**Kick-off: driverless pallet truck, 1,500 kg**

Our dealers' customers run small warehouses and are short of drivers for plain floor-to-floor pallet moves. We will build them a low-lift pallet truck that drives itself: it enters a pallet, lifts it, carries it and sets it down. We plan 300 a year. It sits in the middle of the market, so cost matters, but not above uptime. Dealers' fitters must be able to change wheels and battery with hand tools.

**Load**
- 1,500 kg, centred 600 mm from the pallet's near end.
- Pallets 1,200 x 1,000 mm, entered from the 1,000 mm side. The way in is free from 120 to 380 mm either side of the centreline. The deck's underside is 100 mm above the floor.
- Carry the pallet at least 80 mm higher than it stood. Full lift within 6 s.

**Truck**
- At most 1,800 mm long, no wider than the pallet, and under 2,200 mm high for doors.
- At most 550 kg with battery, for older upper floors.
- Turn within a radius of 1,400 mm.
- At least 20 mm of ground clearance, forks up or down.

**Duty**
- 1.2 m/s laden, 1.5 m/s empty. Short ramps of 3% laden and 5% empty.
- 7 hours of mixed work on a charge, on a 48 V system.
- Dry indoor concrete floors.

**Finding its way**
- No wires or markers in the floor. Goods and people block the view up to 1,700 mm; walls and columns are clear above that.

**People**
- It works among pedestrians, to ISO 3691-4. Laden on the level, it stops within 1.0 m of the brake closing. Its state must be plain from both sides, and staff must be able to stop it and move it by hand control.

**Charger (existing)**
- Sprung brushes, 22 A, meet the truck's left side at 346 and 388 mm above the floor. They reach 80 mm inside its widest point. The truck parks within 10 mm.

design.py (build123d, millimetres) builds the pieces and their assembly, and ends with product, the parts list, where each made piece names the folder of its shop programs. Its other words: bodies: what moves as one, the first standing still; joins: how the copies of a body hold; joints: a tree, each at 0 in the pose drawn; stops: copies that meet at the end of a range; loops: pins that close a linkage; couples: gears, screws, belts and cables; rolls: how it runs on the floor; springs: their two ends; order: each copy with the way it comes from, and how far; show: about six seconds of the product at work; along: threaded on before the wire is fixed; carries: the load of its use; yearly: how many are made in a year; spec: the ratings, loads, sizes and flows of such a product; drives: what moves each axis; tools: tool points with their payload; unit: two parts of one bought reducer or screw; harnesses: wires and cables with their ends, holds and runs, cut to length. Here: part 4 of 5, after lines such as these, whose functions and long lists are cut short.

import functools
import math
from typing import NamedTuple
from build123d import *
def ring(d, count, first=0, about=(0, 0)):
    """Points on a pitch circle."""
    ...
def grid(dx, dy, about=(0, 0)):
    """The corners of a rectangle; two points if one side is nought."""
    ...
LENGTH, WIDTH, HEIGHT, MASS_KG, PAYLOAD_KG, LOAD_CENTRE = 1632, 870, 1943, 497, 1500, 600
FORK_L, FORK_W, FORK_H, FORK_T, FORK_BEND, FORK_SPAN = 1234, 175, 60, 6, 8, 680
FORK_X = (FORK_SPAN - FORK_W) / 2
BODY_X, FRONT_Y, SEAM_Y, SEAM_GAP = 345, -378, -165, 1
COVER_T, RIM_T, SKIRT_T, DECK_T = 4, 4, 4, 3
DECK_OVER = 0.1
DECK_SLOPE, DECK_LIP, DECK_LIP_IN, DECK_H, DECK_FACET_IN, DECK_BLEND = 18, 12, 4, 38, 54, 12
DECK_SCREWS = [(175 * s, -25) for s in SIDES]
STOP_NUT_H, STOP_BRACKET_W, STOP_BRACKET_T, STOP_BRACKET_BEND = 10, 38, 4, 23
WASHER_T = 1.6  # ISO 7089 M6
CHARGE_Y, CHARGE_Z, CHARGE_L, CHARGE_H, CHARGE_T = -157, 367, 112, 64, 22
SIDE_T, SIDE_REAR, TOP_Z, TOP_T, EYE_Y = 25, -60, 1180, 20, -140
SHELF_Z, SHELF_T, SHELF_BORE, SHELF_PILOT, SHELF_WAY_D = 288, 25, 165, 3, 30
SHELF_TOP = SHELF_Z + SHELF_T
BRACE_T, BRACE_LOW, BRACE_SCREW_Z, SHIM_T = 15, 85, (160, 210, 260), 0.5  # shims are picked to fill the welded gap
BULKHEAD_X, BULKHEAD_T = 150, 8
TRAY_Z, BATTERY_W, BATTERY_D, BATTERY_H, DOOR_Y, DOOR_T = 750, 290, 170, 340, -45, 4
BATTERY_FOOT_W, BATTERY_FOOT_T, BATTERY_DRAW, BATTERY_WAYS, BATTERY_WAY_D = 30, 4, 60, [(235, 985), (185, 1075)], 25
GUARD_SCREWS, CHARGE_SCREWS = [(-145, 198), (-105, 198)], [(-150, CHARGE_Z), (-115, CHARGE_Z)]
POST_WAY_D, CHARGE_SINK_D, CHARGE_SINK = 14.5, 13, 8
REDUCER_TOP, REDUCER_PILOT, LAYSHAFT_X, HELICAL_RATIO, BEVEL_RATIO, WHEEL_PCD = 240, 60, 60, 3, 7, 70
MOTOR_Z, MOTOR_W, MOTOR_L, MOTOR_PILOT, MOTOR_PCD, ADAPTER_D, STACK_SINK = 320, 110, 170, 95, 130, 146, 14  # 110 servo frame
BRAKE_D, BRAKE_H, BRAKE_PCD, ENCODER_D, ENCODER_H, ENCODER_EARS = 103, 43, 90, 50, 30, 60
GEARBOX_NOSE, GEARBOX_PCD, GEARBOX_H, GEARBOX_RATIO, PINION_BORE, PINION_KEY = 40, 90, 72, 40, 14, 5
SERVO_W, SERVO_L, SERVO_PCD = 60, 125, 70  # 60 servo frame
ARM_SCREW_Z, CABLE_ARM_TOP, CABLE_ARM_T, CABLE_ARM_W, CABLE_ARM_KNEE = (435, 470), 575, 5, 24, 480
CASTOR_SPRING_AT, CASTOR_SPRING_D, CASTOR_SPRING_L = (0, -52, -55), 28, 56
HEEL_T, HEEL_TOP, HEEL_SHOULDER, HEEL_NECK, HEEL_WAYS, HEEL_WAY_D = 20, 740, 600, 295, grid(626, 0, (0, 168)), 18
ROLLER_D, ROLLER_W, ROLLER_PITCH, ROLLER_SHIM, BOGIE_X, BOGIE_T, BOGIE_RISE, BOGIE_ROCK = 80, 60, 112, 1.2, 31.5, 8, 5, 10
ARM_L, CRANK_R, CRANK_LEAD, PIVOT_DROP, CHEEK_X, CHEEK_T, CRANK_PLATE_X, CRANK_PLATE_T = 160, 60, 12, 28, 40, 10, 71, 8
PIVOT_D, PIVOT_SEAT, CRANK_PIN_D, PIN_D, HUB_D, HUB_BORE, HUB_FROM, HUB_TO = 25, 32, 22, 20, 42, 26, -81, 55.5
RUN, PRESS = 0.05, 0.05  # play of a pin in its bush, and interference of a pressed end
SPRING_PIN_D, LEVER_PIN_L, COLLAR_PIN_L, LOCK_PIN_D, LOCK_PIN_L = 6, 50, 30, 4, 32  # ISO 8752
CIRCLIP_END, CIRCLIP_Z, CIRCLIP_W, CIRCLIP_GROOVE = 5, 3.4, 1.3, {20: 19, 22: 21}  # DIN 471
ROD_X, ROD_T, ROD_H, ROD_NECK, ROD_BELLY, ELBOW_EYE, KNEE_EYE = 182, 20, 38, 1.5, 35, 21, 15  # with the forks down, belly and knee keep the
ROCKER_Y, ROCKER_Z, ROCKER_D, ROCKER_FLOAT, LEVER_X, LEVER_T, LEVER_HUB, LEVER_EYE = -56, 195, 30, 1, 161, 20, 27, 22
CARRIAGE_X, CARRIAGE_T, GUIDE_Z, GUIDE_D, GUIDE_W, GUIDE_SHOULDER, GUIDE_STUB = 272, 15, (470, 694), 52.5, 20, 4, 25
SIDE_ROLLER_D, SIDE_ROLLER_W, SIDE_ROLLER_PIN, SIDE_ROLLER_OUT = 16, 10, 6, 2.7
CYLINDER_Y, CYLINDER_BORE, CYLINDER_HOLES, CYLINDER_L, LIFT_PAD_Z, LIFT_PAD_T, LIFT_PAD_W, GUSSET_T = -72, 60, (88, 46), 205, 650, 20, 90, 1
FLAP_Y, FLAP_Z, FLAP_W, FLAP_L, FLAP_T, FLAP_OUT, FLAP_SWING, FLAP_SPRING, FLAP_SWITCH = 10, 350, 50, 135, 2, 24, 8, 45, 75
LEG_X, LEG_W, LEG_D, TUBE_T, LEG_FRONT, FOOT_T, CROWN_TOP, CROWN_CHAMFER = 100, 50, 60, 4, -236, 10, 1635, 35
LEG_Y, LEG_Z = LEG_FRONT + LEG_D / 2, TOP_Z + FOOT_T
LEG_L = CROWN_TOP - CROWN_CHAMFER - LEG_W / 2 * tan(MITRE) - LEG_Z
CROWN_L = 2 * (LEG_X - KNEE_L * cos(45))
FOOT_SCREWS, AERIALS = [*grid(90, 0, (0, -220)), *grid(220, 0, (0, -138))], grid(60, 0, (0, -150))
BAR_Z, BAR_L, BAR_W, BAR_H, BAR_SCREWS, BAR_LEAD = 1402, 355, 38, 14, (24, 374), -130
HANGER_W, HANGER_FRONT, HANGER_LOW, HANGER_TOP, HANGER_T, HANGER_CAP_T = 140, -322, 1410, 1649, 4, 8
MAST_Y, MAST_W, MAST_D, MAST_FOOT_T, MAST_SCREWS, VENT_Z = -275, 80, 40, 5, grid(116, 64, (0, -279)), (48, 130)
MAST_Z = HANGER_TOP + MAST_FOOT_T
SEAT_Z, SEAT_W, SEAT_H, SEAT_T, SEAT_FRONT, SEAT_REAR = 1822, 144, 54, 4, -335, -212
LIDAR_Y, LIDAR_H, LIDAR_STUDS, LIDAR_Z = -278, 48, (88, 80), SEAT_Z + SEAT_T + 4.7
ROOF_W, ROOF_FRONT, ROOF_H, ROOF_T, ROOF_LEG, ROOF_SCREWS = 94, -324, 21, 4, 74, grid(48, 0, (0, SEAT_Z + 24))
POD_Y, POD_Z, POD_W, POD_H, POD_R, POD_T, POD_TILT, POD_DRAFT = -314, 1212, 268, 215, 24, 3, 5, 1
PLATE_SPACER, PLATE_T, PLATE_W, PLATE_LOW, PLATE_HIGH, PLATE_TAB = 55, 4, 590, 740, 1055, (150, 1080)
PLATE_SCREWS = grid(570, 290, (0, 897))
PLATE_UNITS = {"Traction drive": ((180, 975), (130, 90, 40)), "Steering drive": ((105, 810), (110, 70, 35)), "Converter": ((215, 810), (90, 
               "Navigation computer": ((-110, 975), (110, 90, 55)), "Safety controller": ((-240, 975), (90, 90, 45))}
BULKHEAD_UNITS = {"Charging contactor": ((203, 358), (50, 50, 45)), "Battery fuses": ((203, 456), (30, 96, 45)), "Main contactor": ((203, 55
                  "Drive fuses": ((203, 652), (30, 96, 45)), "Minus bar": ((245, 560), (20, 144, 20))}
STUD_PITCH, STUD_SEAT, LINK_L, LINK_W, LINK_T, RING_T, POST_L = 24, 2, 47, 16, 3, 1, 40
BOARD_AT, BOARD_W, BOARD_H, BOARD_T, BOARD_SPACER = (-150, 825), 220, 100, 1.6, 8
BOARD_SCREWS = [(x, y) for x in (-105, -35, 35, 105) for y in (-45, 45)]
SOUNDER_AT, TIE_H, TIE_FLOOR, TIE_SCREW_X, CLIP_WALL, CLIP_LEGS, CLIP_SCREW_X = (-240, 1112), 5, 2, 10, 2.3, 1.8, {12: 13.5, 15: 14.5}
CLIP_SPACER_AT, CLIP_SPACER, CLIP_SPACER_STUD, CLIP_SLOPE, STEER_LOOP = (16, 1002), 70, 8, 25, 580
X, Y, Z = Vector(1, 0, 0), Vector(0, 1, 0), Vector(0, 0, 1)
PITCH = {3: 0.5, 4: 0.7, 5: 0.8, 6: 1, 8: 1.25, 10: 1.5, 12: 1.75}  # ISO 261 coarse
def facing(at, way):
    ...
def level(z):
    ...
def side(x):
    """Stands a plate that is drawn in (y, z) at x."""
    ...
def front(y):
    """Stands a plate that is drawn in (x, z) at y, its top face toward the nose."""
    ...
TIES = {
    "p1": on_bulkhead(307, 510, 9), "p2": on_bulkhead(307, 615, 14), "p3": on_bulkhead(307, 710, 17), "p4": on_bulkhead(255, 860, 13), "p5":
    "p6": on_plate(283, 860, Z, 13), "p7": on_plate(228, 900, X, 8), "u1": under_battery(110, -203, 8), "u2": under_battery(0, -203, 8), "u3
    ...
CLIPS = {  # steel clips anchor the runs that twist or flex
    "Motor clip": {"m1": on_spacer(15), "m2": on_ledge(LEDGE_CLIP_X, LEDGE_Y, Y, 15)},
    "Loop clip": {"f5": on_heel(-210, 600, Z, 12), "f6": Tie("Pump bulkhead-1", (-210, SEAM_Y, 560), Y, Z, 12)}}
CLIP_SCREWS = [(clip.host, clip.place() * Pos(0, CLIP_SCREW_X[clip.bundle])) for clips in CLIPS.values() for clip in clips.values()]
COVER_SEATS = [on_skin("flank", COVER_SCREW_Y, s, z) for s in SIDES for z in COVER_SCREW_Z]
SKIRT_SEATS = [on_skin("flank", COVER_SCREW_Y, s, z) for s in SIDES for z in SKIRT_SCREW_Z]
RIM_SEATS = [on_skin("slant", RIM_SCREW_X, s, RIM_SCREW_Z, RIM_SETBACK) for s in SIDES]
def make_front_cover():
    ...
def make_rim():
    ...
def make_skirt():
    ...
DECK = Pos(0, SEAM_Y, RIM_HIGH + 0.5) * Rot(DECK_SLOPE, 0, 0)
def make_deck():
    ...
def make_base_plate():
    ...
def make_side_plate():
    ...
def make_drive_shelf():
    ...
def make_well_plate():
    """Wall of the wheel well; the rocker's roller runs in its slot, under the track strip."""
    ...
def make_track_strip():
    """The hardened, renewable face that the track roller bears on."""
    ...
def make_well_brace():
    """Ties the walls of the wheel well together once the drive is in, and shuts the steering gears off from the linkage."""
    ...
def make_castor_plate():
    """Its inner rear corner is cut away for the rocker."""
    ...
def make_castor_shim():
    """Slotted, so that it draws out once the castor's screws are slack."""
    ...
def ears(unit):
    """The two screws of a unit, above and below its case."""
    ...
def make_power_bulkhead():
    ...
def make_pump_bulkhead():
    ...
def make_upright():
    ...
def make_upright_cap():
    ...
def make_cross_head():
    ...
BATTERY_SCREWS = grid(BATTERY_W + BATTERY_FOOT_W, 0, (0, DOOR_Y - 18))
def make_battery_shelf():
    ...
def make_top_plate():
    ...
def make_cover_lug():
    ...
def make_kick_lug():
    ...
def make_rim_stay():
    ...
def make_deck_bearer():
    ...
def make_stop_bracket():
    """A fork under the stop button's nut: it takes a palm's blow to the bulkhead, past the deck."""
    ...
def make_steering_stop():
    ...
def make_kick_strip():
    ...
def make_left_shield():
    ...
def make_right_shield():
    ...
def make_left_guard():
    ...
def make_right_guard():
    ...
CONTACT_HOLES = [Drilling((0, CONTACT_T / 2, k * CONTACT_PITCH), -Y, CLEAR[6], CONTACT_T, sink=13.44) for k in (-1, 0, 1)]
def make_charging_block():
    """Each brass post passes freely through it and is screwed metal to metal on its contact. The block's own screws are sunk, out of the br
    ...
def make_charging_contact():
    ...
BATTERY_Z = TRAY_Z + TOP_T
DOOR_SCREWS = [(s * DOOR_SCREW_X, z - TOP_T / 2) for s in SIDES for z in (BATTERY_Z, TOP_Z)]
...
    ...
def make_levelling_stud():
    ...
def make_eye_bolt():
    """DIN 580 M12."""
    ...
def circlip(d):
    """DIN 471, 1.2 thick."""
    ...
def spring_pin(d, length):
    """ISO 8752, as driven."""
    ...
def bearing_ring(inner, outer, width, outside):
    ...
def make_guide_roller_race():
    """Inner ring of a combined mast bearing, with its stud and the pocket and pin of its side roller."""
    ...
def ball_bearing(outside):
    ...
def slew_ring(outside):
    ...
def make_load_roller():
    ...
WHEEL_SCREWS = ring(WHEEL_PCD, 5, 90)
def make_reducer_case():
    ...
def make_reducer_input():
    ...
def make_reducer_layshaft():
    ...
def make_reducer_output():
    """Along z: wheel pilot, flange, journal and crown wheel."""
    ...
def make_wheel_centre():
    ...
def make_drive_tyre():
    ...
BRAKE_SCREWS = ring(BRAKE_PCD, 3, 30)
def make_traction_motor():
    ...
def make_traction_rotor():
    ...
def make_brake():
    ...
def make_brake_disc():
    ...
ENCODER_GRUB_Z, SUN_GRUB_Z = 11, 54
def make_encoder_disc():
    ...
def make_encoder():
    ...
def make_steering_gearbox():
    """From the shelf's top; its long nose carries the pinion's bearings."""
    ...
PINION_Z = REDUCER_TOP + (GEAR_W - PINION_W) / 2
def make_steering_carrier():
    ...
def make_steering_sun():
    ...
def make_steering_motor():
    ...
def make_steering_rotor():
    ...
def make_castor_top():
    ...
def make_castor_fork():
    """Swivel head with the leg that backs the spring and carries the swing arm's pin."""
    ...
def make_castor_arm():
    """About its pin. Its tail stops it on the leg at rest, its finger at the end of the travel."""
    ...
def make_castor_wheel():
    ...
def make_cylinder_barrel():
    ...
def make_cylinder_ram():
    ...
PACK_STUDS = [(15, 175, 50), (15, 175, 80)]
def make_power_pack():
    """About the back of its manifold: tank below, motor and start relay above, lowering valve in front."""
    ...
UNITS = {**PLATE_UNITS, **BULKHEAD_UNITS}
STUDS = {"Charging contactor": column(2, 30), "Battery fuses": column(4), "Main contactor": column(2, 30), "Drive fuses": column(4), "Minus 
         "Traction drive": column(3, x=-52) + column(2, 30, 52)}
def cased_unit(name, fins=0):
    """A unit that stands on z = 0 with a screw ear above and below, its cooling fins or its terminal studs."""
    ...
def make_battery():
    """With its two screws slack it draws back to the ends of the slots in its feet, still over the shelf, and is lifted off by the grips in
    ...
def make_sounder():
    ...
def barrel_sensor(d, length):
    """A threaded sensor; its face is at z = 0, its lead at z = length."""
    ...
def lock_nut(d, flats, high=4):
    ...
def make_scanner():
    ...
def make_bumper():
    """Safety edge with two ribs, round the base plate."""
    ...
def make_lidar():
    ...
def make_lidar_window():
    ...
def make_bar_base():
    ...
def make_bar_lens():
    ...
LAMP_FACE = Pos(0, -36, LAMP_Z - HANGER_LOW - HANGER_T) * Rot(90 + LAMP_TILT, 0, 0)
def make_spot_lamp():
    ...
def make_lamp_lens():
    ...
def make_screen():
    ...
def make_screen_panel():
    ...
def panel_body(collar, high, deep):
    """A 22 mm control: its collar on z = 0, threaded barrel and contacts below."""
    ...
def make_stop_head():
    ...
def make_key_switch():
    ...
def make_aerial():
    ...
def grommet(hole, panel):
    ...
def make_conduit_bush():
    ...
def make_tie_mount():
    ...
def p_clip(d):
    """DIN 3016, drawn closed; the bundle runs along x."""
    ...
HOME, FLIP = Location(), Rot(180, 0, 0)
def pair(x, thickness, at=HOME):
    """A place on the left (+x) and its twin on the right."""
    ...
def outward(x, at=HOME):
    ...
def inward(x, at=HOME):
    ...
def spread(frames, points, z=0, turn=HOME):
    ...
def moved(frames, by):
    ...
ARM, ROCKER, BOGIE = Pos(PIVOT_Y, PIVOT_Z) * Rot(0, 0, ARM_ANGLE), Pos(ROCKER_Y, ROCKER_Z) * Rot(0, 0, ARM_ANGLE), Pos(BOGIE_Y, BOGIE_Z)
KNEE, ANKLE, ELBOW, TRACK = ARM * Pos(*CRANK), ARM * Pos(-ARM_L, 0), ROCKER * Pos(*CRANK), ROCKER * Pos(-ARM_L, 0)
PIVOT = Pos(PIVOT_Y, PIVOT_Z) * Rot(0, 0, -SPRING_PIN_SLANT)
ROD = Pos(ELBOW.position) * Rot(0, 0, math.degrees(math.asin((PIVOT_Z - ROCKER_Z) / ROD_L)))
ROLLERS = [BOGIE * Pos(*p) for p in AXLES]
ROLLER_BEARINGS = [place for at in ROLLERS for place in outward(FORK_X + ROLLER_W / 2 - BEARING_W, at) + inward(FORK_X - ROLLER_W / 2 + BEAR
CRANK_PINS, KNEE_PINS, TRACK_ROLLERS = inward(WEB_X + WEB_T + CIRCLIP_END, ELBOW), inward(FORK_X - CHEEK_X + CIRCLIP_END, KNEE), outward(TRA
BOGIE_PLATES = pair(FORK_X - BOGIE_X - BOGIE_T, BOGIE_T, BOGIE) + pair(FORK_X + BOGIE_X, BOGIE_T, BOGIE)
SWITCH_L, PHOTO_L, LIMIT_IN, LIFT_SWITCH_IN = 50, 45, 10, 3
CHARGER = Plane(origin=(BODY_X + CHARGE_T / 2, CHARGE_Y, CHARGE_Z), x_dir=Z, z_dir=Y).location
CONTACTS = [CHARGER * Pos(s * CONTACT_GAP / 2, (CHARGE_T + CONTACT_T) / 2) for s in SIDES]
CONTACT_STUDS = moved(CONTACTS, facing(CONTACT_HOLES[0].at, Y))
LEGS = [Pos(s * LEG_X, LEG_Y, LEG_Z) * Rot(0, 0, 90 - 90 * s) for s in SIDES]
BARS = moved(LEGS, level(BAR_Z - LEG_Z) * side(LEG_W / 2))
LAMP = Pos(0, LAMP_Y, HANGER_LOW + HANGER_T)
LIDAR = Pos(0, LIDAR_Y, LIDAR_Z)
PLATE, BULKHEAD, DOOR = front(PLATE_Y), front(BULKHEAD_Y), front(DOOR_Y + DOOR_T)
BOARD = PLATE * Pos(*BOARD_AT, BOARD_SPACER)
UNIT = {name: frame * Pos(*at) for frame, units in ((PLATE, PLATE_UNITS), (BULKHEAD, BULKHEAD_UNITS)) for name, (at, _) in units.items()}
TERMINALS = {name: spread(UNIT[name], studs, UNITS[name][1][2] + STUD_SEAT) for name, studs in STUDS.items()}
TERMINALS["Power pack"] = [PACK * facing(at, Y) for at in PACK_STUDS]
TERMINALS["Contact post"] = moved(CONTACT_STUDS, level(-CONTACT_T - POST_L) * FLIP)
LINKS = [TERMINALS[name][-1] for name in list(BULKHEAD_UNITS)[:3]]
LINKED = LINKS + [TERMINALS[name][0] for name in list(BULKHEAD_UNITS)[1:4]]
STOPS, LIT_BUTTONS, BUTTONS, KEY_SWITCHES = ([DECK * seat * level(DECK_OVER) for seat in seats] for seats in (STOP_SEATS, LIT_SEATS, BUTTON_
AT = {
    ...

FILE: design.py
    "Lever pin": moved(pair(LEVER_X + LEVER_T / 2, 0, ROCKER), facing((0, LEVER_PIN_L / 2, 0), -Y)),
    "Track roller": TRACK_ROLLERS,
    "Track roller race": TRACK_ROLLERS,
    "Track stud": moved(TRACK_ROLLERS, level(-CIRCLIP_Z - CIRCLIP_W)),
    "Track circlip": moved(TRACK_ROLLERS, level(0.05 - CIRCLIP_W)),
    "Crank pin": CRANK_PINS,
    "Circlip": moved(CRANK_PINS, level(CIRCLIP_Z + 0.05)),
    "Push rod": pair(ROD_X, ROD_T, ROD),
    "Crank bush": outward(ROD_X, ELBOW),
    "Knee bush": outward(ROD_X, KNEE),
    "Knee pin": KNEE_PINS,
    "Knee circlip": moved(KNEE_PINS, level(CIRCLIP_Z + 0.05)),
    "Arm hub": outward(FORK_X + HUB_FROM, ARM),
    "Arm cheek": pair(FORK_X - CHEEK_X - CHEEK_T, CHEEK_T, ARM) + pair(FORK_X + CHEEK_X, CHEEK_T, ARM),
    "Crank plate": pair(FORK_X - CRANK_PLATE_X - CRANK_PLATE_T, CRANK_PLATE_T, ARM),
    "Hub bush": inward(FORK_X + HUB_FROM + HUB_SEAT_L, ARM) + outward(FORK_X + HUB_TO - HUB_SEAT_L, ARM),
    "Pivot pin": inward(FORK_X + FORK_W / 2, PIVOT),
    "Pivot collar": outward(FORK_X + COLLAR_X, PIVOT),
    "Pivot boss": inward(FORK_X - FORK_W / 2 + FORK_T, PIVOT),
    "Spring pin": moved(outward(FORK_X + SPRING_PIN_X, PIVOT), facing((-COLLAR_PIN_L / 2, 0, 0), X)),
    "Bogie plate": BOGIE_PLATES,
    "Bogie bush": inward(FORK_X - BOGIE_X, BOGIE) + outward(FORK_X + BOGIE_X, BOGIE),
    "Bogie pin": outward(FORK_X - CHEEK_X - CHEEK_T, ANKLE),
    "Bogie lock pin": moved(pair(FORK_X - CHEEK_X - CHEEK_T / 2, 0, ANKLE), facing((0, -LOCK_PIN_L / 2, 0), Y)),
    "Roller axle": [place for at in ROLLERS for place in outward(FORK_X - BOGIE_X - BOGIE_T, at)],
    "Axle lock pin": [plate * facing((x, y - LOCK_PIN_L / 2, BOGIE_T / 2), Y) for x, y in BOGIE_EYES for plate in BOGIE_PLATES],
    "Load roller": [place for at in ROLLERS for place in outward(FORK_X, at)],
    "Roller bearing": ROLLER_BEARINGS,
    "Roller bearing race": ROLLER_BEARINGS,
    "Roller spacer": [place for at in ROLLERS for place in outward(FORK_X - ROLLER_W / 2 + BEARING_W, at)],
    "Roller shim": moved(ROLLER_BEARINGS, level(BEARING_W)),
    "Battery": [Pos(0, DOOR_Y, BATTERY_Z)],
    "Battery door": [DOOR],
    "Battery screw": spread(level(BATTERY_Z + BATTERY_FOOT_T), BATTERY_SCREWS),
    "Door screw": spread(DOOR, DOOR_SCREWS, 0, FLIP),
    "Charging block": [CHARGER],
    "Charging contact": CONTACTS,
    "Contact screw": [contact * facing(h.at, Y) for h in CONTACT_HOLES[1:] for contact in CONTACTS],
    "Contact stud": CONTACT_STUDS,
    "Contact post": moved(TERMINALS["Contact post"], FLIP),

    "Block washer": spread(side(BODY_X + CHARGE_T - CHARGE_SINK), CHARGE_SCREWS),
    "Block screw": spread(side(BODY_X + CHARGE_T - CHARGE_SINK + WASHER_T), CHARGE_SCREWS),
    "Battery fuses": [UNIT["Battery fuses"]],
    "Drive fuses": [UNIT["Drive fuses"]],
    "Bus link": LINKS,
    "Terminal nut": [at * level(LINK_T if at in LINKED else RING_T) for places in TERMINALS.values() for at in places],
    "Main contactor": [UNIT["Main contactor"]],
    "Charging contactor": [UNIT["Charging contactor"]],
    "Minus bar": [UNIT["Minus bar"]],
    "Converter": [UNIT["Converter"]],
    "Bulkhead screw": spread(BULKHEAD, [p for unit in BULKHEAD_UNITS.values() for p in ears(unit)] + grid(62, 0, SOUNDER_AT), 3),
    "Sounder": [BULKHEAD * Pos(*SOUNDER_AT)],
    "Plate spacer": spread(BULKHEAD, PLATE_SCREWS),
    "Electronics plate": [PLATE * level(-PLATE_T)],
    "Plate screw": spread(PLATE, PLATE_SCREWS),
    "Traction drive": [UNIT["Traction drive"]],
    "Steering drive": [UNIT["Steering drive"]],
    "Navigation computer": [UNIT["Navigation computer"]],
    "Safety controller": [UNIT["Safety controller"]],
    "Unit screw": spread(PLATE, [p for unit in PLATE_UNITS.values() for p in ears(unit)], 3),
    "Board spacer": spread(BOARD, BOARD_SCREWS, -BOARD_SPACER),
    "IO board": [BOARD],
    "Board screw": spread(BOARD, BOARD_SCREWS, BOARD_T),
    "Portal foot": [level(TOP_Z)],
    "Foot screw": spread(level(LEG_Z), FOOT_SCREWS),
    "Portal leg": LEGS,
    "Leg grommet": moved(LEGS, facing((-LEG_W / 2, 0, LEG_WAY_Z), -X)),
    "Portal knee": moved(LEGS, level(LEG_L) * Rot(0, -45, 0)),
    "Portal crown": [Pos(CROWN_L / 2, LEG_Y, CROWN_TOP - LEG_W / 2) * Rot(0, -90, 0)],
    "Hanger cheek": pair(HANGER_W / 2 - HANGER_T, HANGER_T),
    "Hanger cap": [level(HANGER_TOP - HANGER_CAP_T)],
    "Lamp shelf": [LAMP * level(-HANGER_T)],
    "Spot lamp": [LAMP],
    "Lamp lens": [LAMP * LAMP_FACE],
    "Lamp screw": [LAMP * level(-HANGER_T) * FLIP],
    "Bar base": BARS,
    "Bar lens": moved(BARS, level(4)),
    "Bar screw": spread(BARS, grid(*BAR_SCREWS), 4),
    "Aerial": spread(level(LEG_Z), AERIALS),
    "Mast foot": [level(HANGER_TOP)],
    "Mast screw": spread(level(MAST_Z), MAST_SCREWS),
    "Mast": [Pos(0, MAST_Y, MAST_Z)],
    "Lidar seat": [level(SEAT_Z)],
    "Lidar": [LIDAR],
    "Lidar window": [LIDAR * Pos(0, -10, LIDAR_H)],
    "Levelling stud": spread(LIDAR, grid(*LIDAR_STUDS), 10),
    "Levelling nut": spread(LIDAR, grid(*LIDAR_STUDS), 0, FLIP),
    "Lidar nut": spread(LIDAR, grid(*LIDAR_STUDS), SEAT_Z - LIDAR_Z, FLIP),
    "Lidar roof": [level(HEIGHT)],
    "Roof screw": spread(front(SEAT_REAR + ROOF_T), ROOF_SCREWS, 0, FLIP),
    "Pod back": [HOME],
    "Screen pod": [POD.location],
    "Pod screw": spread(front(LEG_FRONT - POD_T), POD_SCREWS),
    "Screen": [POD.location],
    "Screen panel": [POD.location * Pos(0, -4)],
    "Screen screw": POD_SEATS,
    "Deck": [DECK],
    "Deck washer": spread(DECK, DECK_SCREWS, DECK_H + DECK_OVER),
    "Deck screw": spread(DECK, DECK_SCREWS, DECK_H + DECK_OVER + WASHER_T),
    "Stop button": STOPS,
    "Stop head": moved(STOPS, level(9)),
    "Lit button": LIT_BUTTONS,
    "Push button": BUTTONS,
    "Key switch": KEY_SWITCHES,
    "Panel nut": moved(LIT_BUTTONS + BUTTONS + KEY_SWITCHES, level(-DECK_T - DECK_OVER) * FLIP),
    "Stop nut": moved(STOPS, level(-DECK_T - DECK_OVER) * FLIP),
    "Tie mount": [tie.place() for tie in TIES.values()],
    "Tie screw": [tie.place() * Pos(TIE_SCREW_X, 0, TIE_FLOOR) for tie in TIES.values()],
    "Clip spacer": spread(PLATE, [CLIP_SPACER_AT]),
    "Motor clip": [clip.place() for clip in CLIPS["Motor clip"].values()],
    "Loop clip": [clip.place() for clip in CLIPS["Loop clip"].values()],
    "Clip screw": [place * level(CLIP_LEGS) for _, place in CLIP_SCREWS],
    "Skirt": [HOME],
    "Front cover": [HOME],
    "Rim": [HOME],
    "Cover washer": moved(COVER_SEATS + SKIRT_SEATS + RIM_SEATS, HOME),
    "Cover screw": moved(COVER_SEATS + SKIRT_SEATS + RIM_SEATS, level(WASHER_T)),
}


def copies(name, piece):
    return [place * piece for place in AT[name]]


if __name__ == "__main__":
    assembly = Compound(children=[
        *copies("Base plate", make_base_plate()),  # Base plate
        *copies("Side plate", make_side_plate()),  # Side plate
        *copies("Well plate", make_well_plate()),  # Well plate
        *copies("Track strip", make_track_strip()),  # Track strip
        *copies("Strip screw", sunk_screw(6, 20)),  # Strip screw
        *copies("Well brace", make_well_brace()),  # Well brace
        *copies("Brace shim", sleeve(6.1, 12, SHIM_T)),  # Brace shim
        *copies("Brace screw", button_screw(6, 30)),  # Brace screw
        *copies("Castor plate", make_castor_plate()),  # Castor plate
        *copies("Drive shelf", make_drive_shelf()),  # Drive shelf
        *copies("Shelf grommet", grommet(SHELF_WAY_D, SHELF_T)),  # Shelf grommet
        *copies("Steering stop", make_steering_stop()),  # Steering stop
        *copies("Power bulkhead", make_power_bulkhead()),  # Power bulkhead
        *copies("Bulkhead grommet", grommet(BATTERY_WAY_D, BULKHEAD_T)),  # Bulkhead grommet
        *copies("Pump bulkhead", make_pump_bulkhead()),  # Pump bulkhead
        *copies("Upright", make_upright()),  # Upright
        *copies("Upright cap", make_upright_cap()),  # Upright cap
        *copies("Battery shelf", make_battery_shelf()),  # Battery shelf
        *copies("Top plate", make_top_plate()),  # Top plate
        *copies("Cross head", make_cross_head()),  # Cross head
        *copies("Cover lug", make_cover_lug()),  # Cover lug
        *copies("Kick lug", make_kick_lug()),  # Kick lug
        *copies("Rim stay", make_rim_stay()),  # Rim stay
        *copies("Deck bearer", make_deck_bearer()),  # Deck bearer
        *copies("Stop bracket", make_stop_bracket()),  # Stop bracket
        *copies("Left shield", make_left_shield()),  # Left shield
        *copies("Right shield", make_right_shield()),  # Right shield
        *copies("Eye bolt", make_eye_bolt()),  # Eye bolt
        *copies("Kick strip", make_kick_strip()),  # Kick strip
        *copies("Kick screw", button_screw(6, 10)),  # Kick screw
        *copies("Left guard", make_left_guard()),  # Left guard
        *copies("Right guard", make_right_guard()),  # Right guard
        *copies("Guard screw", button_screw(8, 16)),  # Guard screw
        *copies("Scanner", make_scanner()),  # Scanner
        *copies("Scanner screw", cap_screw(5, 12)),  # Scanner screw
        *copies("Bumper", make_bumper()),  # Bumper
        *copies("Slewing outer ring", slew_ring(True)),  # Slewing outer ring
        *copies("Slewing inner ring", slew_ring(False)),  # Slewing inner ring
        *copies("Slewing screw", cap_screw(8, 30)),  # Slewing screw
        *copies("Ring gear", make_ring_gear()),  # Ring gear
        *copies("Motor adapter", make_motor_adapter()),  # Motor adapter
        *copies("Stack screw", cap_screw(8, 80)),  # Stack screw
        *copies("Reducer case", make_reducer_case()),  # Reducer case
        *copies("Reducer input", make_reducer_input()),  # Reducer input
        *copies("Reducer layshaft", make_reducer_layshaft()),  # Reducer layshaft
        *copies("Reducer output", make_reducer_output()),  # Reducer output
        *copies("Wheel centre", make_wheel_centre()),  # Wheel centre
        *copies("Drive tyre", make_drive_tyre()),  # Drive tyre
        *copies("Wheel screw", cap_screw(8, 25)),  # Wheel screw
        *copies("Traction motor", make_traction_motor()),  # Traction motor
        *copies("Traction rotor", make_traction_rotor()),  # Traction rotor
        *copies("Motor screw", cap_screw(8, 25)),  # Motor screw
        *copies("Brake", make_brake()),  # Brake
        *copies("Brake disc", make_brake_disc()),  # Brake disc
        *copies("Brake screw", cap_screw(5, 50)),  # Brake screw
        *copies("Encoder", make_encoder()),  # Encoder
        *copies("Encoder disc", make_encoder_disc()),  # Encoder disc
        *copies("Encoder set screw", set_screw(3, 8)),  # Encoder set screw
        *copies("Encoder screw", cap_screw(3, 8)),  # Encoder screw
        *copies("Cable arm", make_cable_arm()),  # Cable arm
        *copies("Cable arm screw", button_screw(5, 12)),  # Cable arm screw
        *copies("Steering gearbox", make_steering_gearbox()),  # Steering gearbox
        *copies("Steering carrier", make_steering_carrier()),  # Steering carrier
        *copies("Steering sun", make_steering_sun()),  # Steering sun
        *copies("Sun set screw", set_screw(4, 6)),  # Sun set screw
        *copies("Pinion", make_pinion()),  # Pinion
        *copies("Pinion washer", sleeve(5.3, 20, 2)),  # Pinion washer
        *copies("Pinion screw", button_screw(5, 12)),  # Pinion screw
        *copies("Gearbox screw", cap_screw(6, 16)),  # Gearbox screw
        *copies("Steering motor", make_steering_motor()),  # Steering motor
        *copies("Steering rotor", make_steering_rotor()),  # Steering rotor
        *copies("Steering motor screw", cap_screw(4, 16)),  # Steering motor screw
        *copies("Limit switch", barrel_sensor(12, SWITCH_L)),  # Limit switch
        *copies("Pallet switch", barrel_sensor(12, SWITCH_L)),  # Pallet switch
        *copies("Switch nut", lock_nut(12, 17)),  # Switch nut
        *copies("Castor top", make_castor_top()),  # Castor top
        *copies("Castor fork", make_castor_fork()),  # Castor fork
        *copies("Castor arm", make_castor_arm()),  # Castor arm
        *copies("Castor spring", sleeve(CASTOR_SPRING_D - 9, CASTOR_SPRING_D, CASTOR_SPRING_L)),  # Castor spring
        *copies("Castor wheel", make_castor_wheel()),  # Castor wheel
        *copies("Castor shim", make_castor_shim()),  # Castor shim
        *copies("Castor screw", cap_screw(8, 25)),  # Castor screw
        *copies("Heel wall", make_heel_wall()),  # Heel wall
        *copies("Heel grommet", grommet(HEEL_WAY_D, HEEL_T)),  # Heel grommet
        *copies("Heel guard", make_heel_guard()),  # Heel guard
        *copies("Heel guard screw", button_screw(6, 12)),  # Heel guard screw
        *copies("Fork", make_fork()),  # Fork
        *copies("Fork stiffener", make_fork_stiffener()),  # Fork stiffener
        *copies("Rod guide", make_rod_guide()),  # Rod guide
        *copies("Conduit", make_conduit()),  # Conduit
        *copies("Conduit bush", make_conduit_bush()),  # Conduit bush
        *copies("Carriage cheek", make_carriage_cheek()),  # Carriage cheek
        *copies("Lift pad", make_lift_pad()),  # Lift pad
        *copies("Gusset", make_gusset()),  # Gusset
        *copies("Rocker bracket", make_rocker_bracket()),  # Rocker bracket
        *copies("Flap block", make_flap_block()),  # Flap block
        *copies("Pallet flap", make_pallet_flap()),  # Pallet flap
        *copies("Flap pin", pin([(FLAP_PIN_D, FLAP_W)])),  # Flap pin
        *copies("Flap spring", make_flap_spring()),  # Flap spring
        *copies("Spring screw", button_screw(4, 10)),  # Spring screw
        *copies("Spring nut", nut(4)),  # Spring nut
        *copies("Fork tip", make_fork_tip()),  # Fork tip
        *copies("Tip sensor", barrel_sensor(18, PHOTO_L)),  # Tip sensor
        *copies("Tip sensor nut", lock_nut(18, 24)),  # Tip sensor nut
        *copies("Guide roller", bearing_ring(PIN_D, GUIDE_D, GUIDE_W, True)),  # Guide roller
        *copies("Guide roller race", make_guide_roller_race()),  # Guide roller race
        *copies("Side roller", sleeve(SIDE_ROLLER_PIN + RUN, SIDE_ROLLER_D, SIDE_ROLLER_W)),  # Side roller
        *copies("Stud keeper", make_stud_keeper()),  # Stud keeper
        *copies("Keeper shim", make_keeper_shim()),  # Keeper shim
        *copies("Keeper screw", cap_screw(12, 30)),  # Keeper screw
        *copies("Cylinder barrel", make_cylinder_barrel()),  # Cylinder barrel
        *copies("Cylinder ram", make_cylinder_ram()),  # Cylinder ram
        *copies("Cylinder screw", cap_screw(10, 35)),  # Cylinder screw
        *copies("Ram screw", cap_screw(12, 40)),  # Ram screw
        *copies("Power pack", make_power_pack()),  # Power pack
        *copies("Pack screw", cap_screw(8, 16)),  # Pack screw
        *copies("Rocker bush", sleeve(ROCKER_D, ROCKER_SEAT + 0.03, LEVER_T)),  # Rocker bush
        *copies("Rocker shaft", make_rocker_shaft()),  # Rocker shaft
        *copies("Rocker lever", make_rocker_lever()),  # Rocker lever
        *copies("Rocker web", make_rocker_web()),  # Rocker web
        *copies("Rocker bridge", make_rocker_bridge()),  # Rocker bridge
        *copies("Lever pin", spring_pin(SPRING_PIN_D, LEVER_PIN_L)),  # Lever pin
        *copies("Track roller", bearing_ring(PIN_D, GUIDE_D, GUIDE_W, True)),  # Track roller
        *copies("Track roller race", bearing_ring(PIN_D, GUIDE_D, GUIDE_W, False)),  # Track roller race
        *copies("Track stud", make_track_stud()),  # Track stud
        *copies("Track circlip", circlip(PIN_D)),  # Track circlip
        *copies("Crank pin", make_crank_pin()),  # Crank pin
        *copies("Circlip", circlip(CRANK_PIN_D)),  # Circlip
        *copies("Push rod", make_push_rod()),  # Push rod
        *copies("Crank bush", sleeve(CRANK_PIN_D, CRANK_PIN_D + 3.03, ROD_T)),  # Crank bush
        *copies("Knee bush", sleeve(PIN_D, PIN_D + 3.03, ROD_T)),  # Knee bush
        *copies("Knee pin", make_knee_pin()),  # Knee pin
        *copies("Knee circlip", circlip(PIN_D)),  # Knee circlip
        *copies("Arm hub", make_arm_hub()),  # Arm hub
        *copies("Arm cheek", make_arm_cheek()),  # Arm cheek
        *copies("Crank plate", make_crank_plate()),  # Crank plate
        *copies("Hub bush", sleeve(PIVOT_D, HUB_SEAT + 0.03, HUB_SEAT_L)),  # Hub bush
        *copies("Pivot pin", make_pivot_pin()),  # Pivot pin
        *copies("Pivot collar", make_pivot_collar()),  # Pivot collar
        *copies("Pivot boss", make_pivot_boss()),  # Pivot boss
        *copies("Spring pin", spring_pin(SPRING_PIN_D, COLLAR_PIN_L)),  # Spring pin
        *copies("Bogie plate", make_bogie_plate()),  # Bogie plate
        *copies("Bogie bush", sleeve(PIN_D, PIN_D + 3.03, BOGIE_T)),  # Bogie bush
        *copies("Bogie pin", make_bogie_pin()),  # Bogie pin
        *copies("Bogie lock pin", spring_pin(LOCK_PIN_D, LOCK_PIN_L)),  # Bogie lock pin
        *copies("Roller axle", make_roller_axle()),  # Roller axle
        *copies("Axle lock pin", spring_pin(LOCK_PIN_D, LOCK_PIN_L)),  # Axle lock pin
        *copies("Load roller", make_load_roller()),  # Load roller
        *copies("Roller bearing", ball_bearing(True)),  # Roller bearing
        *copies("Roller bearing race", ball_bearing(False)),  # Roller bearing race
        *copies("Roller spacer", sleeve(PIN_D + 0.2, 26, ROLLER_W - 2 * BEARING_W)),  # Roller spacer
        *copies("Roller shim", sleeve(PIN_D + 0.1, 28, ROLLER_SHIM)),  # Roller shim
        *copies("Battery", make_battery()),  # Battery
        *copies("Battery door", make_battery_door()),  # Battery door
        *copies("Battery screw", button_screw(8, 20)),  # Battery screw
        *copies("Door screw", button_screw(6, 12)),  # Door screw
        *copies("Charging block", make_charging_block()),  # Charging block
        *copies("Charging contact", make_charging_contact()),  # Charging contact
        *copies("Contact screw", sunk_screw(6, 20)),  # Contact screw
        *copies("Contact stud", sunk_screw(6, 16)),  # Contact stud
        *copies("Contact post", standoff(6, 12, POST_L, 10)),  # Contact post
        *copies("Block washer", sleeve(6.4, 12, WASHER_T)),  # Block washer
        *copies("Block screw", button_screw(6, 25)),  # Block screw
        *copies("Battery fuses", cased_unit("Battery fuses")),  # Battery fuses
        *copies("Drive fuses", cased_unit("Drive fuses")),  # Drive fuses
        *copies("Bus link", make_bus_link()),  # Bus link
        *copies("Terminal nut", nut(6)),  # Terminal nut
        *copies("Main contactor", cased_unit("Main contactor")),  # Main contactor
        *copies("Charging contactor", cased_unit("Charging contactor")),  # Charging contactor
        *copies("Minus bar", cased_unit("Minus bar")),  # Minus bar
        *copies("Converter", cased_unit("Converter", 7)),  # Converter
        *copies("Bulkhead screw", cap_screw(4, 10)),  # Bulkhead screw
        *copies("Sounder", make_sounder()),  # Sounder
        *copies("Plate spacer", standoff(6, 12, PLATE_SPACER, BULKHEAD_T)),  # Plate spacer
        *copies("Electronics plate", make_electronics_plate()),  # Electronics plate
        *copies("Plate screw", button_screw(6, 12)),  # Plate screw
        *copies("Traction drive", cased_unit("Traction drive")),  # Traction drive
        *copies("Steering drive", cased_unit("Steering drive", 10)),  # Steering drive
        *copies("Navigation computer", cased_unit("Navigation computer", 10)),  # Navigation computer
        *copies("Safety controller", cased_unit("Safety controller")),  # Safety controller
        *copies("Unit screw", cap_screw(4, 8)),  # Unit screw
        *copies("Board spacer", standoff(3, 5.5, BOARD_SPACER, 5)),  # Board spacer
        *copies("IO board", make_io_board()),  # IO board
        *copies("Board screw", cap_screw(3, 6)),  # Board screw
        *copies("Portal foot", make_portal_foot()),  # Portal foot
        *copies("Foot screw", cap_screw(8, 20)),  # Foot screw
        *copies("Portal leg", make_portal_leg()),  # Portal leg
        *copies("Leg grommet", grommet(LEG_WAY_D, TUBE_T)),  # Leg grommet
        *copies("Portal knee", make_portal_knee()),  # Portal knee
        *copies("Portal crown", make_portal_crown()),  # Portal crown
        *copies("Hanger cheek", make_hanger_cheek()),  # Hanger cheek
        *copies("Hanger cap", make_hanger_cap()),  # Hanger cap
        *copies("Lamp shelf", make_lamp_shelf()),  # Lamp shelf
        *copies("Spot lamp", make_spot_lamp()),  # Spot lamp
        *copies("Lamp lens", make_lamp_lens()),  # Lamp lens
        *copies("Lamp screw", cap_screw(8, 16)),  # Lamp screw
        *copies("Bar base", make_bar_base()),  # Bar base
        *copies("Bar lens", make_bar_lens()),  # Bar lens
        *copies("Bar screw", button_screw(4, 8)),  # Bar screw
        *copies("Aerial", make_aerial()),  # Aerial
        *copies("Mast foot", make_mast_foot()),  # Mast foot
        *copies("Mast screw", cap_screw(6, 12)),  # Mast screw
        *copies("Mast", make_mast()),  # Mast
        *copies("Lidar seat", make_lidar_seat()),  # Lidar seat
        *copies("Lidar", make_lidar()),  # Lidar
        *copies("Lidar window", make_lidar_window()),  # Lidar window
        *copies("Levelling stud", make_levelling_stud()),  # Levelling stud
        *copies("Levelling nut", nut(5)),  # Levelling nut
        *copies("Lidar nut", nut(5)),  # Lidar nut
        *copies("Lidar roof", make_lidar_roof()),  # Lidar roof
        *copies("Roof screw", button_screw(4, 8)),  # Roof screw
        *copies("Pod back", make_pod_back()),  # Pod back
        *copies("Screen pod", make_screen_pod()),  # Screen pod
        *copies("Pod screw", button_screw(4, 8)),  # Pod screw
        *copies("Screen", make_screen()),  # Screen
        *copies("Screen panel", make_screen_panel()),  # Screen panel
        *copies("Screen screw", button_screw(3, 8)),  # Screen screw
        *copies("Deck", make_deck()),  # Deck
        *copies("Deck washer", sleeve(6.4, 12, WASHER_T)),  # Deck washer
        *copies("Deck screw", button_screw(6, 12)),  # Deck screw
        *copies("Stop button", panel_body(44, 9, 40)),  # Stop button
        *copies("Stop head", make_stop_head()),  # Stop head
        *copies("Lit button", panel_body(29, 3, 26)),  # Lit button
        *copies("Push button", panel_body(29, 12, 34)),  # Push button
        *copies("Key switch", make_key_switch()),  # Key switch
        *copies("Panel nut", lock_nut(22, 25)),  # Panel nut
        *copies("Stop nut", lock_nut(22, 30, STOP_NUT_H)),  # Stop nut
        *copies("Tie mount", make_tie_mount()),  # Tie mount
        *copies("Tie screw", button_screw(4, 6)),  # Tie screw
        *copies("Clip spacer", standoff(5, 8, CLIP_SPACER, CLIP_SPACER_STUD)),  # Clip spacer
        *copies("Motor clip", p_clip(15)),  # Motor clip
        *copies("Loop clip", p_clip(12)),  # Loop clip
        *copies("Clip screw", button_screw(5, 8)),  # Clip screw
        *copies("Skirt", make_skirt()),  # Skirt
        *copies("Front cover", make_front_cover()),  # Front cover
        *copies("Rim", make_rim()),  # Rim
        *copies("Cover washer", sleeve(6.4, 12, WASHER_T)),  # Cover washer
        *copies("Cover screw", button_screw(6, 12)),  # Cover screw
    ])


# ---------------------------------------------------------------- parts list

S235, S355, DC01, CRMO, BLACK = "mild steel S235", "structural steel S355", "steel DC01", "alloy steel 42CrMo4", "#1b1d21 paint"
GALVANISED = "galvanised steel DX51D"
FORK_STEEL = S355  # its cold-forming grade, S355MC, which takes the tight bend
SLEWING = "sealed crossed roller slewing bearing RU148, 90 x 210 x 25, 12 counterbored holes in each ring, static 76 kN"
REDUCER = "upright wheel reducer 21:1, helical and bevel gearbox, oil-filled, with taper rollers and lip seals"
WHEEL = "drive wheel 200 x 70, polyurethane on cast iron, 1000 kg"
TRACTION = "servo motor 48 V 1.5 kW, 3000 rpm, 4.8 N m, 110 frame, wheel-drive shaft 19 x 78 and a second shaft end"
SPRING_BRAKE = "spring-applied brake 8 N m, set to 7 N m, 24 V, bore 14, 103 x 43"
ENCODER = "hollow-shaft absolute safety encoder, bore 14, 5 V"
PLANETARY = "planetary gearbox 40:1, 60 frame, long nose, 44 N m"
STEERING = "servo motor 48 V 400 W, 3000 rpm, 1.27 N m, 60 frame, with multi-turn absolute encoder"
CASTOR = "sprung twin-wheel swivel castor 75 mm, 150 high, 300 kg on its stop, coil spring preloaded to 600 N, 60 N/mm, 8 mm of travel"
MAST_ROLLER = "sealed mast roller bearing 20 x 52.5 x 20"
COMBINED_ROLLER = "sealed combined mast roller bearing 52.5 x 20, with side roller and a stud of 25"
RAM = "single-acting hydraulic cylinder 60/40 x 115, foot flange, 160 bar"
SPOT = "blue LED warning spot lamp with two lenses, 24 V 8 W"
LIGHT_BAR = "linear green LED signal lamp 24 V 4 W"
NAVIGATOR = "navigation lidar 360 degrees, 24 V 10 W, Ethernet"
MONITOR = "10.1 inch touch screen, USB-C, 6 W"
EMERGENCY = "short-body emergency stop button with yellow collar, 22 mm, twist release, 2 NC"


def thread(d, start, run, male=False, pitch=0):
    return {"male": male, "d": d, "pitch": pitch or PITCH[d], "from": list(start), "to": list(Vector(start) + run)}


def taps(points, z, depth, d):
    return [thread(d, (x, y, z), Z * depth) for x, y in points]


def studs(name):
    return [thread(6, (x, y, UNITS[name][1][2] + STUD_SEAT), Z * 10, True) for x, y in STUDS[name]]


def made(folder, material, finish=BLACK):
    return {"folder": folder, "material": material, "finish": finish}


def bought(name, finish, material, grams, threads=()):
    return {"bought": name, "finish": finish, "material": material, "grams": grams, **({"threads": threads} if threads else {})}


def bush(size, grams):
    return bought("PTFE-lined wrapped composite bush " + size, "bronze", "bronze", grams)


BARREL = thread(22, (0, 0, -0.5), Z * -12.5, True, 1)
PIECES = {
    "Base plate": made("base_plate", S355),
    "Side plate": made("side_plate", S355),
    "Well plate": made("well_plate", S355),
    "Track strip": made("track_strip", CRMO, "blackened steel"),
    "Strip screw": {"bought": "ISO10642 M6x20"},
    "Well brace": made("well_brace", S355),
    "Brace shim": bought("shim washer DIN 988 6 x 12 x 0.5", "steel", "steel", 0.3),
    "Brace screw": {"bought": "ISO7380 M6x30"},
    "Castor plate": made("castor_plate", S355),
    "Drive shelf": made("drive_shelf", S355),
    "Shelf grommet": bought("rubber sleeve grommet for a 30 mm hole, 25 long", "black rubber", "rubber EPDM", 7),
    "Steering stop": made("steering_stop", S355),
    "Power bulkhead": made("power_bulkhead", S355),
    "Bulkhead grommet": bought("rubber grommet for a 25 mm hole, 8 mm panel", "black rubber", "rubber EPDM", 3),
    "Pump bulkhead": made("pump_bulkhead", S355),
    "Upright": made("upright", S355),
    "Upright cap": made("upright_cap", S235),
    "Battery shelf": made("battery_shelf", S355),
    "Top plate": made("top_plate", S355),
    "Cross head": made("cross_head", S355),
    "Cover lug": made("cover_lug", S355),
    "Kick lug": made("kick_lug", S355),
    "Rim stay": made("rim_stay", S235),
    "Deck bearer": made("deck_bearer", S355),
    "Stop bracket": made("stop_bracket", S235),
    "Left shield": made("left_shield", S235),
    "Right shield": made("right_shield", S235),
    "Eye bolt": bought("eye bolt DIN 580 M12", "blackened steel", "steel", 180, [thread(12, (0, 0, 0), Z * -20.5, True)]),
    "Kick strip": made("kick_strip", S235),
    "Kick screw": {"bought": "ISO7380 M6x10", "finish": "blackened steel"},
    "Left guard": made("left_guard", S235),
    "Right guard": made("right_guard", S235),
    "Guard screw": {"bought": "ISO7380 M8x16", "finish": "blackened steel"},
    "Scanner": bought("safety laser scanner 270 degrees, 24 V 3 W, two safe outputs, a warning output and field sets chosen by four inputs", "black plastic", "PC", 380),
    "Scanner screw": {"bought": "ISO4762 M5x12", "finish": "blackened steel"},
    "Bumper": bought("pressure-sensitive safety edge 31 x 18, self-adhesive", "black rubber", "rubber EPDM", 520),
    "Slewing outer ring": bought(SLEWING, "ground steel", "bearing steel", 3000),
    "Slewing inner ring": bought(SLEWING, "ground steel", "bearing steel", 2100),
    "Slewing screw": {"bought": "ISO4762 M8x30"},
    "Ring gear": made("ring_gear", CRMO, "blackened steel"),
    "Motor adapter": made("motor_adapter", S355, "zinc steel"),
    "Stack screw": {"bought": "ISO4762 M8x80"},
    "Reducer case": bought(REDUCER, "dark grey paint", "cast iron", 9800, taps(STACK, REDUCER_TOP, -16.5, 8)),
    "Reducer input": bought(REDUCER, "ground steel", "steel", 360),
    "Reducer layshaft": bought(REDUCER, "ground steel", "steel", 860),
    "Reducer output": bought(REDUCER, "ground steel", "steel", 2500, taps(WHEEL_SCREWS, 22, 17.8, 8)),
    "Wheel centre": bought(WHEEL, "dark grey paint", "cast iron", 3900),
    "Drive tyre": bought(WHEEL, "#a8552a rubber", "polyurethane", 1000),
    "Wheel screw": {"bought": "ISO4762 M8x25"},
    "Traction motor": bought(TRACTION, "black paint", "aluminium", 5600, taps(BRAKE_SCREWS, MOTOR_L, -10, 5) + [thread(5, (MOTOR_W / 2, 0, z - MOTOR_Z), X * -10) for z in ARM_SCREW_Z]),
    "Traction rotor": bought(TRACTION, "steel", "steel", 2800),
    "Motor screw": {"bought": "ISO4762 M8x25"},
    "Brake": bought(SPRING_BRAKE, "zinc steel", "steel", 1700, taps(grid(0, ENCODER_EARS), BRAKE_H, -8, 3)),

    "Brake disc": bought(SPRING_BRAKE, "steel", "steel", 220),
    "Brake screw": {"bought": "ISO4762 M5x50"},
    "Encoder": bought(ENCODER, "black plastic", "PA6", 70),
    "Encoder disc": bought(ENCODER, "aluminium", "aluminium", 22, [thread(3, (0, -15, ENCODER_GRUB_Z), Y * 8)]),
    "Encoder set screw": {"bought": "ISO4026 M3x8"},
    "Encoder screw": {"bought": "ISO4762 M3x8"},
    "Cable arm": made("cable_arm", S235, "zinc steel"),
    "Cable arm screw": {"bought": "ISO7380 M5x12"},
    "Steering gearbox": bought(PLANETARY, "aluminium", "steel", 1350, taps(ring(SERVO_PCD, 4, 45), GEARBOX_H, -12, 4)),
    "Steering carrier": bought(PLANETARY, "ground steel", "steel", 480, taps([(0, 0)], PINION_Z - SHELF_TOP + 0.5, 11.5, 5)),
    "Steering sun": bought(PLANETARY, "ground steel", "steel", 100, [thread(4, (0, -13, SUN_GRUB_Z), Y * 6)]),
    "Sun set screw": {"bought": "ISO4026 M4x6"},
    "Pinion": made("pinion", CRMO, "blackened steel"),
    "Pinion washer": bought("shaft end washer 5.3 x 20 x 2", "zinc steel", "steel", 5),
    "Pinion screw": {"bought": "ISO7380 M5x12"},
    "Gearbox screw": {"bought": "ISO4762 M6x16"},
    "Steering motor": bought(STEERING, "black paint", "aluminium", 900),
    "Steering rotor": bought(STEERING, "steel", "steel", 550),
    "Steering motor screw": {"bought": "ISO4762 M4x16"},
    "Limit switch": bought("inductive proximity switch M12, 4 mm, 24 V PNP", "nickel", "brass", 35, [thread(12, (0, 0, 0), Z * (SWITCH_L - 6), True, 1)]),
    "Pallet switch": bought("inductive proximity switch M12, non-flush, 8 mm, 24 V PNP", "nickel", "brass", 35, [thread(12, (0, 0, 0), Z * (SWITCH_L - 6), True, 1)]),
    "Switch nut": bought("sensor lock nut M12 x 1", "nickel", "brass", 4, [thread(12, (0, 0, 0), Z * 4, pitch=1)]),
    "Castor top": bought(CASTOR, "black paint", "steel", 700),
    "Castor fork": bought(CASTOR, "black paint", "steel", 850),
    "Castor arm": bought(CASTOR, "black paint", "steel", 400),
    "Castor spring": bought(CASTOR, "black paint", "spring steel", 85),
    "Castor wheel": bought(CASTOR, "#3a3b3e rubber", "polyurethane", 300),
    "Castor shim": made("castor_shim", GALVANISED, "zinc steel"),
    "Castor screw": {"bought": "ISO4762 M8x25"},
    "Heel wall": made("heel_wall", S355),
    "Heel grommet": bought("rubber sleeve grommet for an 18 mm hole, 20 long", "black rubber", "rubber EPDM", 3),
    "Heel guard": made("heel_guard", S235),
    "Heel guard screw": {"bought": "ISO7380 M6x12"},
    "Fork": made("fork", FORK_STEEL),
    "Fork stiffener": made("fork_stiffener", S355),
    "Rod guide": made("rod_guide", S355),
    "Conduit": made("conduit", S235),
    "Conduit bush": bought("push-in rubber end bush for tube 14 x 1", "black rubber", "rubber EPDM", 1),
    "Carriage cheek": made("carriage_cheek", S355),
    "Lift pad": made("lift_pad", S355),
    "Gusset": made("gusset", S355),
    "Rocker bracket": made("rocker_bracket", S355),
    "Flap block": made("flap_block", S235),
    "Pallet flap": made("pallet_flap", DC01, "dark grey paint"),
    "Flap pin": {"bought": "ISO2338 6x50"},
    "Flap spring": made("flap_spring", "stainless steel 304", "stainless steel"),
    "Spring screw": {"bought": "ISO7380 M4x10"},
    "Spring nut": {"bought": "ISO4032 M4"},
    "Fork tip": made("fork_tip", S235),
    "Tip sensor": bought("diffuse photoelectric sensor M18, 24 V PNP, 300 mm", "red plastic", "PBT", 30, [thread(18, (0, 0, 0), Z * (PHOTO_L - 6), True, 1)]),
    "Tip sensor nut": bought("sensor lock nut M18 x 1", "nickel", "brass", 8, [thread(18, (0, 0, 0), Z * 4, pitch=1)]),
    "Guide roller": bought(COMBINED_ROLLER, "ground steel", "bearing steel", 165),
    "Guide roller race": bought(COMBINED_ROLLER, "ground steel", "bearing steel", 225),
    "Side roller": bought(COMBINED_ROLLER, "ground steel", "bearing steel", 14),
    "Stud keeper": made("stud_keeper", S355, "zinc steel"),
    "Keeper shim": made("keeper_shim", GALVANISED, "zinc steel"),
    "Keeper screw": {"bought": "ISO4762 M12x30"},
    "Cylinder barrel": bought(RAM, "black paint", "steel", 3300),
    "Cylinder ram": bought(RAM, "chrome", "steel", 2000, taps([(0, 0)], LIFT_PAD_Z - SHELF_TOP, -26, 12)),
    "Cylinder screw": {"bought": "ISO4762 M10x35"},
    "Ram screw": {"bought": "ISO4762 M12x40"},
    "Power pack": bought("hydraulic power pack 48 V 0.8 kW, 4.2 l/min, 110 bar, with start relay, relief, check and lowering valves", "#50555a paint", "steel", 12500, [thread(6, at, Y * 10, True) for at in PACK_STUDS]),
    "Pack screw": {"bought": "ISO4762 M8x16"},
    "Rocker bush": bush("30 x 34 x 20", 30),
    "Rocker shaft": made("rocker_shaft", CRMO, "blackened steel"),
    "Rocker lever": made("rocker_lever", S355),
    "Rocker web": made("rocker_web", S355),
    "Rocker bridge": made("rocker_bridge", S355),
    "Lever pin": bought("spring pin ISO 8752 6 x 50", "blackened steel", "spring steel", 7),
    "Track roller": bought(MAST_ROLLER, "ground steel", "bearing steel", 165),
    "Track roller race": bought(MAST_ROLLER, "ground steel", "bearing steel", 110),
    "Track stud": made("track_stud", CRMO, "blackened steel"),
    "Track circlip": {**bought("shaft circlip DIN 471 20 x 1.2", "blackened steel", "spring steel", 2), "flexible": True},
    "Crank pin": made("crank_pin", CRMO, "blackened steel"),
    "Circlip": {**bought("shaft circlip DIN 471 22 x 1.2", "blackened steel", "spring steel", 3), "flexible": True},
    "Push rod": made("push_rod", CRMO),
    "Crank bush": bush("22 x 25 x 20", 17),
    "Knee bush": bush("20 x 23 x 20", 15),
    "Knee pin": made("knee_pin", CRMO, "blackened steel"),
    "Knee circlip": {**bought("shaft circlip DIN 471 20 x 1.2", "blackened steel", "spring steel", 2), "flexible": True},
    "Arm hub": made("arm_hub", S355),
    "Arm cheek": made("arm_cheek", S355),
    "Crank plate": made("crank_plate", S355),
    "Hub bush": bush("25 x 28 x 20", 19),
    "Pivot pin": made("pivot_pin", CRMO, "blackened steel"),
    "Pivot collar": made("pivot_collar", S355),
    "Pivot boss": made("pivot_boss", S355),
    "Spring pin": bought("spring pin ISO 8752 6 x 30", "blackened steel", "spring steel", 4),
    "Bogie plate": made("bogie_plate", S355, "zinc steel"),
    "Bogie bush": bush("20 x 23 x 8", 6),
    "Bogie pin": made("bogie_pin", CRMO, "blackened steel"),
    "Bogie lock pin": bought("spring pin ISO 8752 4 x 32", "blackened steel", "spring steel", 2),
    "Roller axle": made("roller_axle", CRMO, "blackened steel"),
    "Axle lock pin": bought("spring pin ISO 8752 4 x 32", "blackened steel", "spring steel", 2),
    "Load roller": bought("load roller 80 x 60, polyurethane on a steel hub, seats for 6204, 450 kg", "#a8552a rubber", "polyurethane", 750),
    "Roller bearing": {"bought": "BEARING 6204"},
    "Roller bearing race": {"bought": "BEARING 6204"},
    "Roller spacer": bought("bearing spacer sleeve 20 x 26 x 32", "zinc steel", "steel", 53),
    "Roller shim": bought("shim washer DIN 988 20 x 28 x 1.2", "steel", "steel", 3),
    "Battery": bought("lithium iron phosphate battery 48 V 44 Ah in a steel case, with protection, thermistors and CAN", "dark grey paint", "steel", 28000),
    "Battery door": made("battery_door", S235),
    "Battery screw": {"bought": "ISO7380 M8x20"},
    "Door screw": {"bought": "ISO7380 M6x12"},
    "Charging block": made("charging_block", "acetal (POM)", "black plastic"),
    "Charging contact": made("charging_contact", "copper", "tin"),
    "Contact screw": {"bought": "ISO10642 M6x20"},
    "Contact stud": {"bought": "ISO10642 M6x16"},
    "Contact post": bought("hexagon terminal post M6 x 40, male-female", "brass", "brass", 42, [thread(6, (0, 0, 0), Z * -10, True), thread(6, (0, 0, POST_L), Z * -12)]),
    "Block washer": {"bought": "ISO7089 M6"},
    "Block screw": {"bought": "ISO7380 M6x25"},
    "Battery fuses": bought("three-way fuse block 58 V with fuses of 50 A, 30 A and 7.5 A", "red plastic", "PA6", 190, studs("Battery fuses")),
    "Drive fuses": bought("three-way fuse block 58 V with fuses of 40 A, 25 A and 15 A", "red plastic", "PA6", 190, studs("Drive fuses")),
    "Bus link": made("bus_link", "copper", "tin"),
    "Terminal nut": {"bought": "ISO4032 M6"},
    "Main contactor": bought("DC contactor 48 V 100 A with precharge resistor and mirror contact, coil 24 V", "grey plastic", "PA6", 430, studs("Main contactor")),
    "Charging contactor": bought("DC contactor 48 V 50 A, coil 24 V", "grey plastic", "PA6", 400, studs("Charging contactor")),
    "Minus bar": bought("insulated bus bar 150 A with M6 studs", "black plastic", "PA6", 190, studs("Minus bar")),
    "Converter": bought("DC-DC converter 48 V to 24 V 200 W", "aluminium", "aluminium", 520),
    "Bulkhead screw": {"bought": "ISO4762 M4x10"},
    "Sounder": bought("voice alarm speaker 24 V 3 W", "black plastic", "ABS", 60),
    "Plate spacer": bought("hexagon standoff M6 x 55, male-female", "zinc steel", "steel", 52, [thread(6, (0, 0, 0), Z * -BULKHEAD_T, True), thread(6, (0, 0, PLATE_SPACER), Z * -12)]),
    "Electronics plate": made("electronics_plate", GALVANISED, "zinc steel"),
    "Plate screw": {"bought": "ISO7380 M6x12"},
    "Traction drive": bought("servo drive 48 V 50 A, 100 A peak, CANopen, with brake output, two-channel STO and encoder pass-through", "black anodised aluminium", "aluminium", 1100, studs("Traction drive")),
    "Steering drive": bought("servo drive 48 V 15 A, 30 A peak, CANopen, with limit inputs, two-channel STO and encoder pass-through", "black anodised aluminium", "aluminium", 450),
    "Navigation computer": bought("fanless navigation computer 24 V 25 W with gyroscope, Wi-Fi, Ethernet and CAN", "aluminium", "aluminium", 900),
    "Safety controller": bought("two-channel safety controller 24 V 4 W, with two encoder inputs and force-guided relay outputs", "yellow plastic", "PC", 320),
    "Unit screw": {"bought": "ISO4762 M4x8"},
    "Board spacer": bought("hexagon standoff M3 x 8, male-female", "brass", "brass", 2, [thread(3, (0, 0, 0), Z * -5, True), thread(3, (0, 0, BOARD_SPACER), Z * -6)]),
    "IO board": made("io_board", "FR4", "green"),
    "Board screw": {"bought": "ISO4762 M3x6"},
    "Portal foot": made("portal_foot", S355),
    "Foot screw": {"bought": "ISO4762 M8x20"},
    "Portal leg": made("portal_leg", S235),
    "Leg grommet": bought("rubber grommet for a 25 mm hole, 4 mm panel", "black rubber", "rubber EPDM", 2),
    "Portal knee": made("portal_knee", S235),
    "Portal crown": made("portal_crown", S235),
    "Hanger cheek": made("hanger_cheek", S235),
    "Hanger cap": made("hanger_cap", S355),
    "Lamp shelf": made("lamp_shelf", S235),
    "Spot lamp": bought(SPOT, "black paint", "aluminium", 480, taps([(0, 0)], 0, 16, 8)),
    "Lamp lens": bought(SPOT, "#4a48f0 plastic", "PC", 35),
    "Lamp screw": {"bought": "ISO4762 M8x16"},
    "Bar base": bought(LIGHT_BAR, "black plastic", "aluminium", 170),
    "Bar lens": bought(LIGHT_BAR, "#8dfab0 plastic", "PC", 110),
    "Bar screw": {"bought": "ISO7380 M4x8", "finish": "blackened steel"},
    "Aerial": bought("Wi-Fi stub aerial, M12 stud, with lead", "black plastic", "ABS", 40, [thread(12, (0, 0, 0), Z * -12, True, 1)]),
    "Mast foot": made("mast_foot", S235),
    "Mast screw": {"bought": "ISO4762 M6x12", "finish": "blackened steel"},
    "Mast": made("mast", S235),
    "Lidar seat": made("lidar_seat", S235),
    "Lidar": bought(NAVIGATOR, "#20302f paint", "aluminium", 650, taps(grid(*LIDAR_STUDS), 0, 12, 5)),
    "Lidar window": bought(NAVIGATOR, "#d8323a plastic", "PC", 150),
    "Levelling stud": {"bought": "ROD M5x35"},
    "Levelling nut": {"bought": "ISO4032 M5"},
    "Lidar nut": {"bought": "ISO4032 M5"},
    "Lidar roof": made("lidar_roof", S235),
    "Roof screw": {"bought": "ISO7380 M4x8", "finish": "blackened steel"},
    "Pod back": made("pod_back", S235),
    "Screen pod": made("screen_pod", "ABS", "black plastic"),
    "Pod screw": {"bought": "ISO7380 M4x8"},
    "Screen": bought(MONITOR, "#0c0d10 plastic", "aluminium", 950),
    "Screen panel": bought(MONITOR, "#a4a8bc plastic", "glass", 75),
    "Screen screw": {"bought": "ISO7380 M3x8", "finish": "blackened steel"},
    "Deck": made("deck", "ABS", "black plastic"),
    "Deck washer": {"bought": "ISO7089 M6", "finish": "blackened steel"},
    "Deck screw": {"bought": "ISO7380 M6x12", "finish": "blackened steel"},
    "Stop button": bought(EMERGENCY, "yellow plastic", "PA6", 45, [BARREL]),
    "Stop head": bought(EMERGENCY, "red plastic", "PA6", 14),
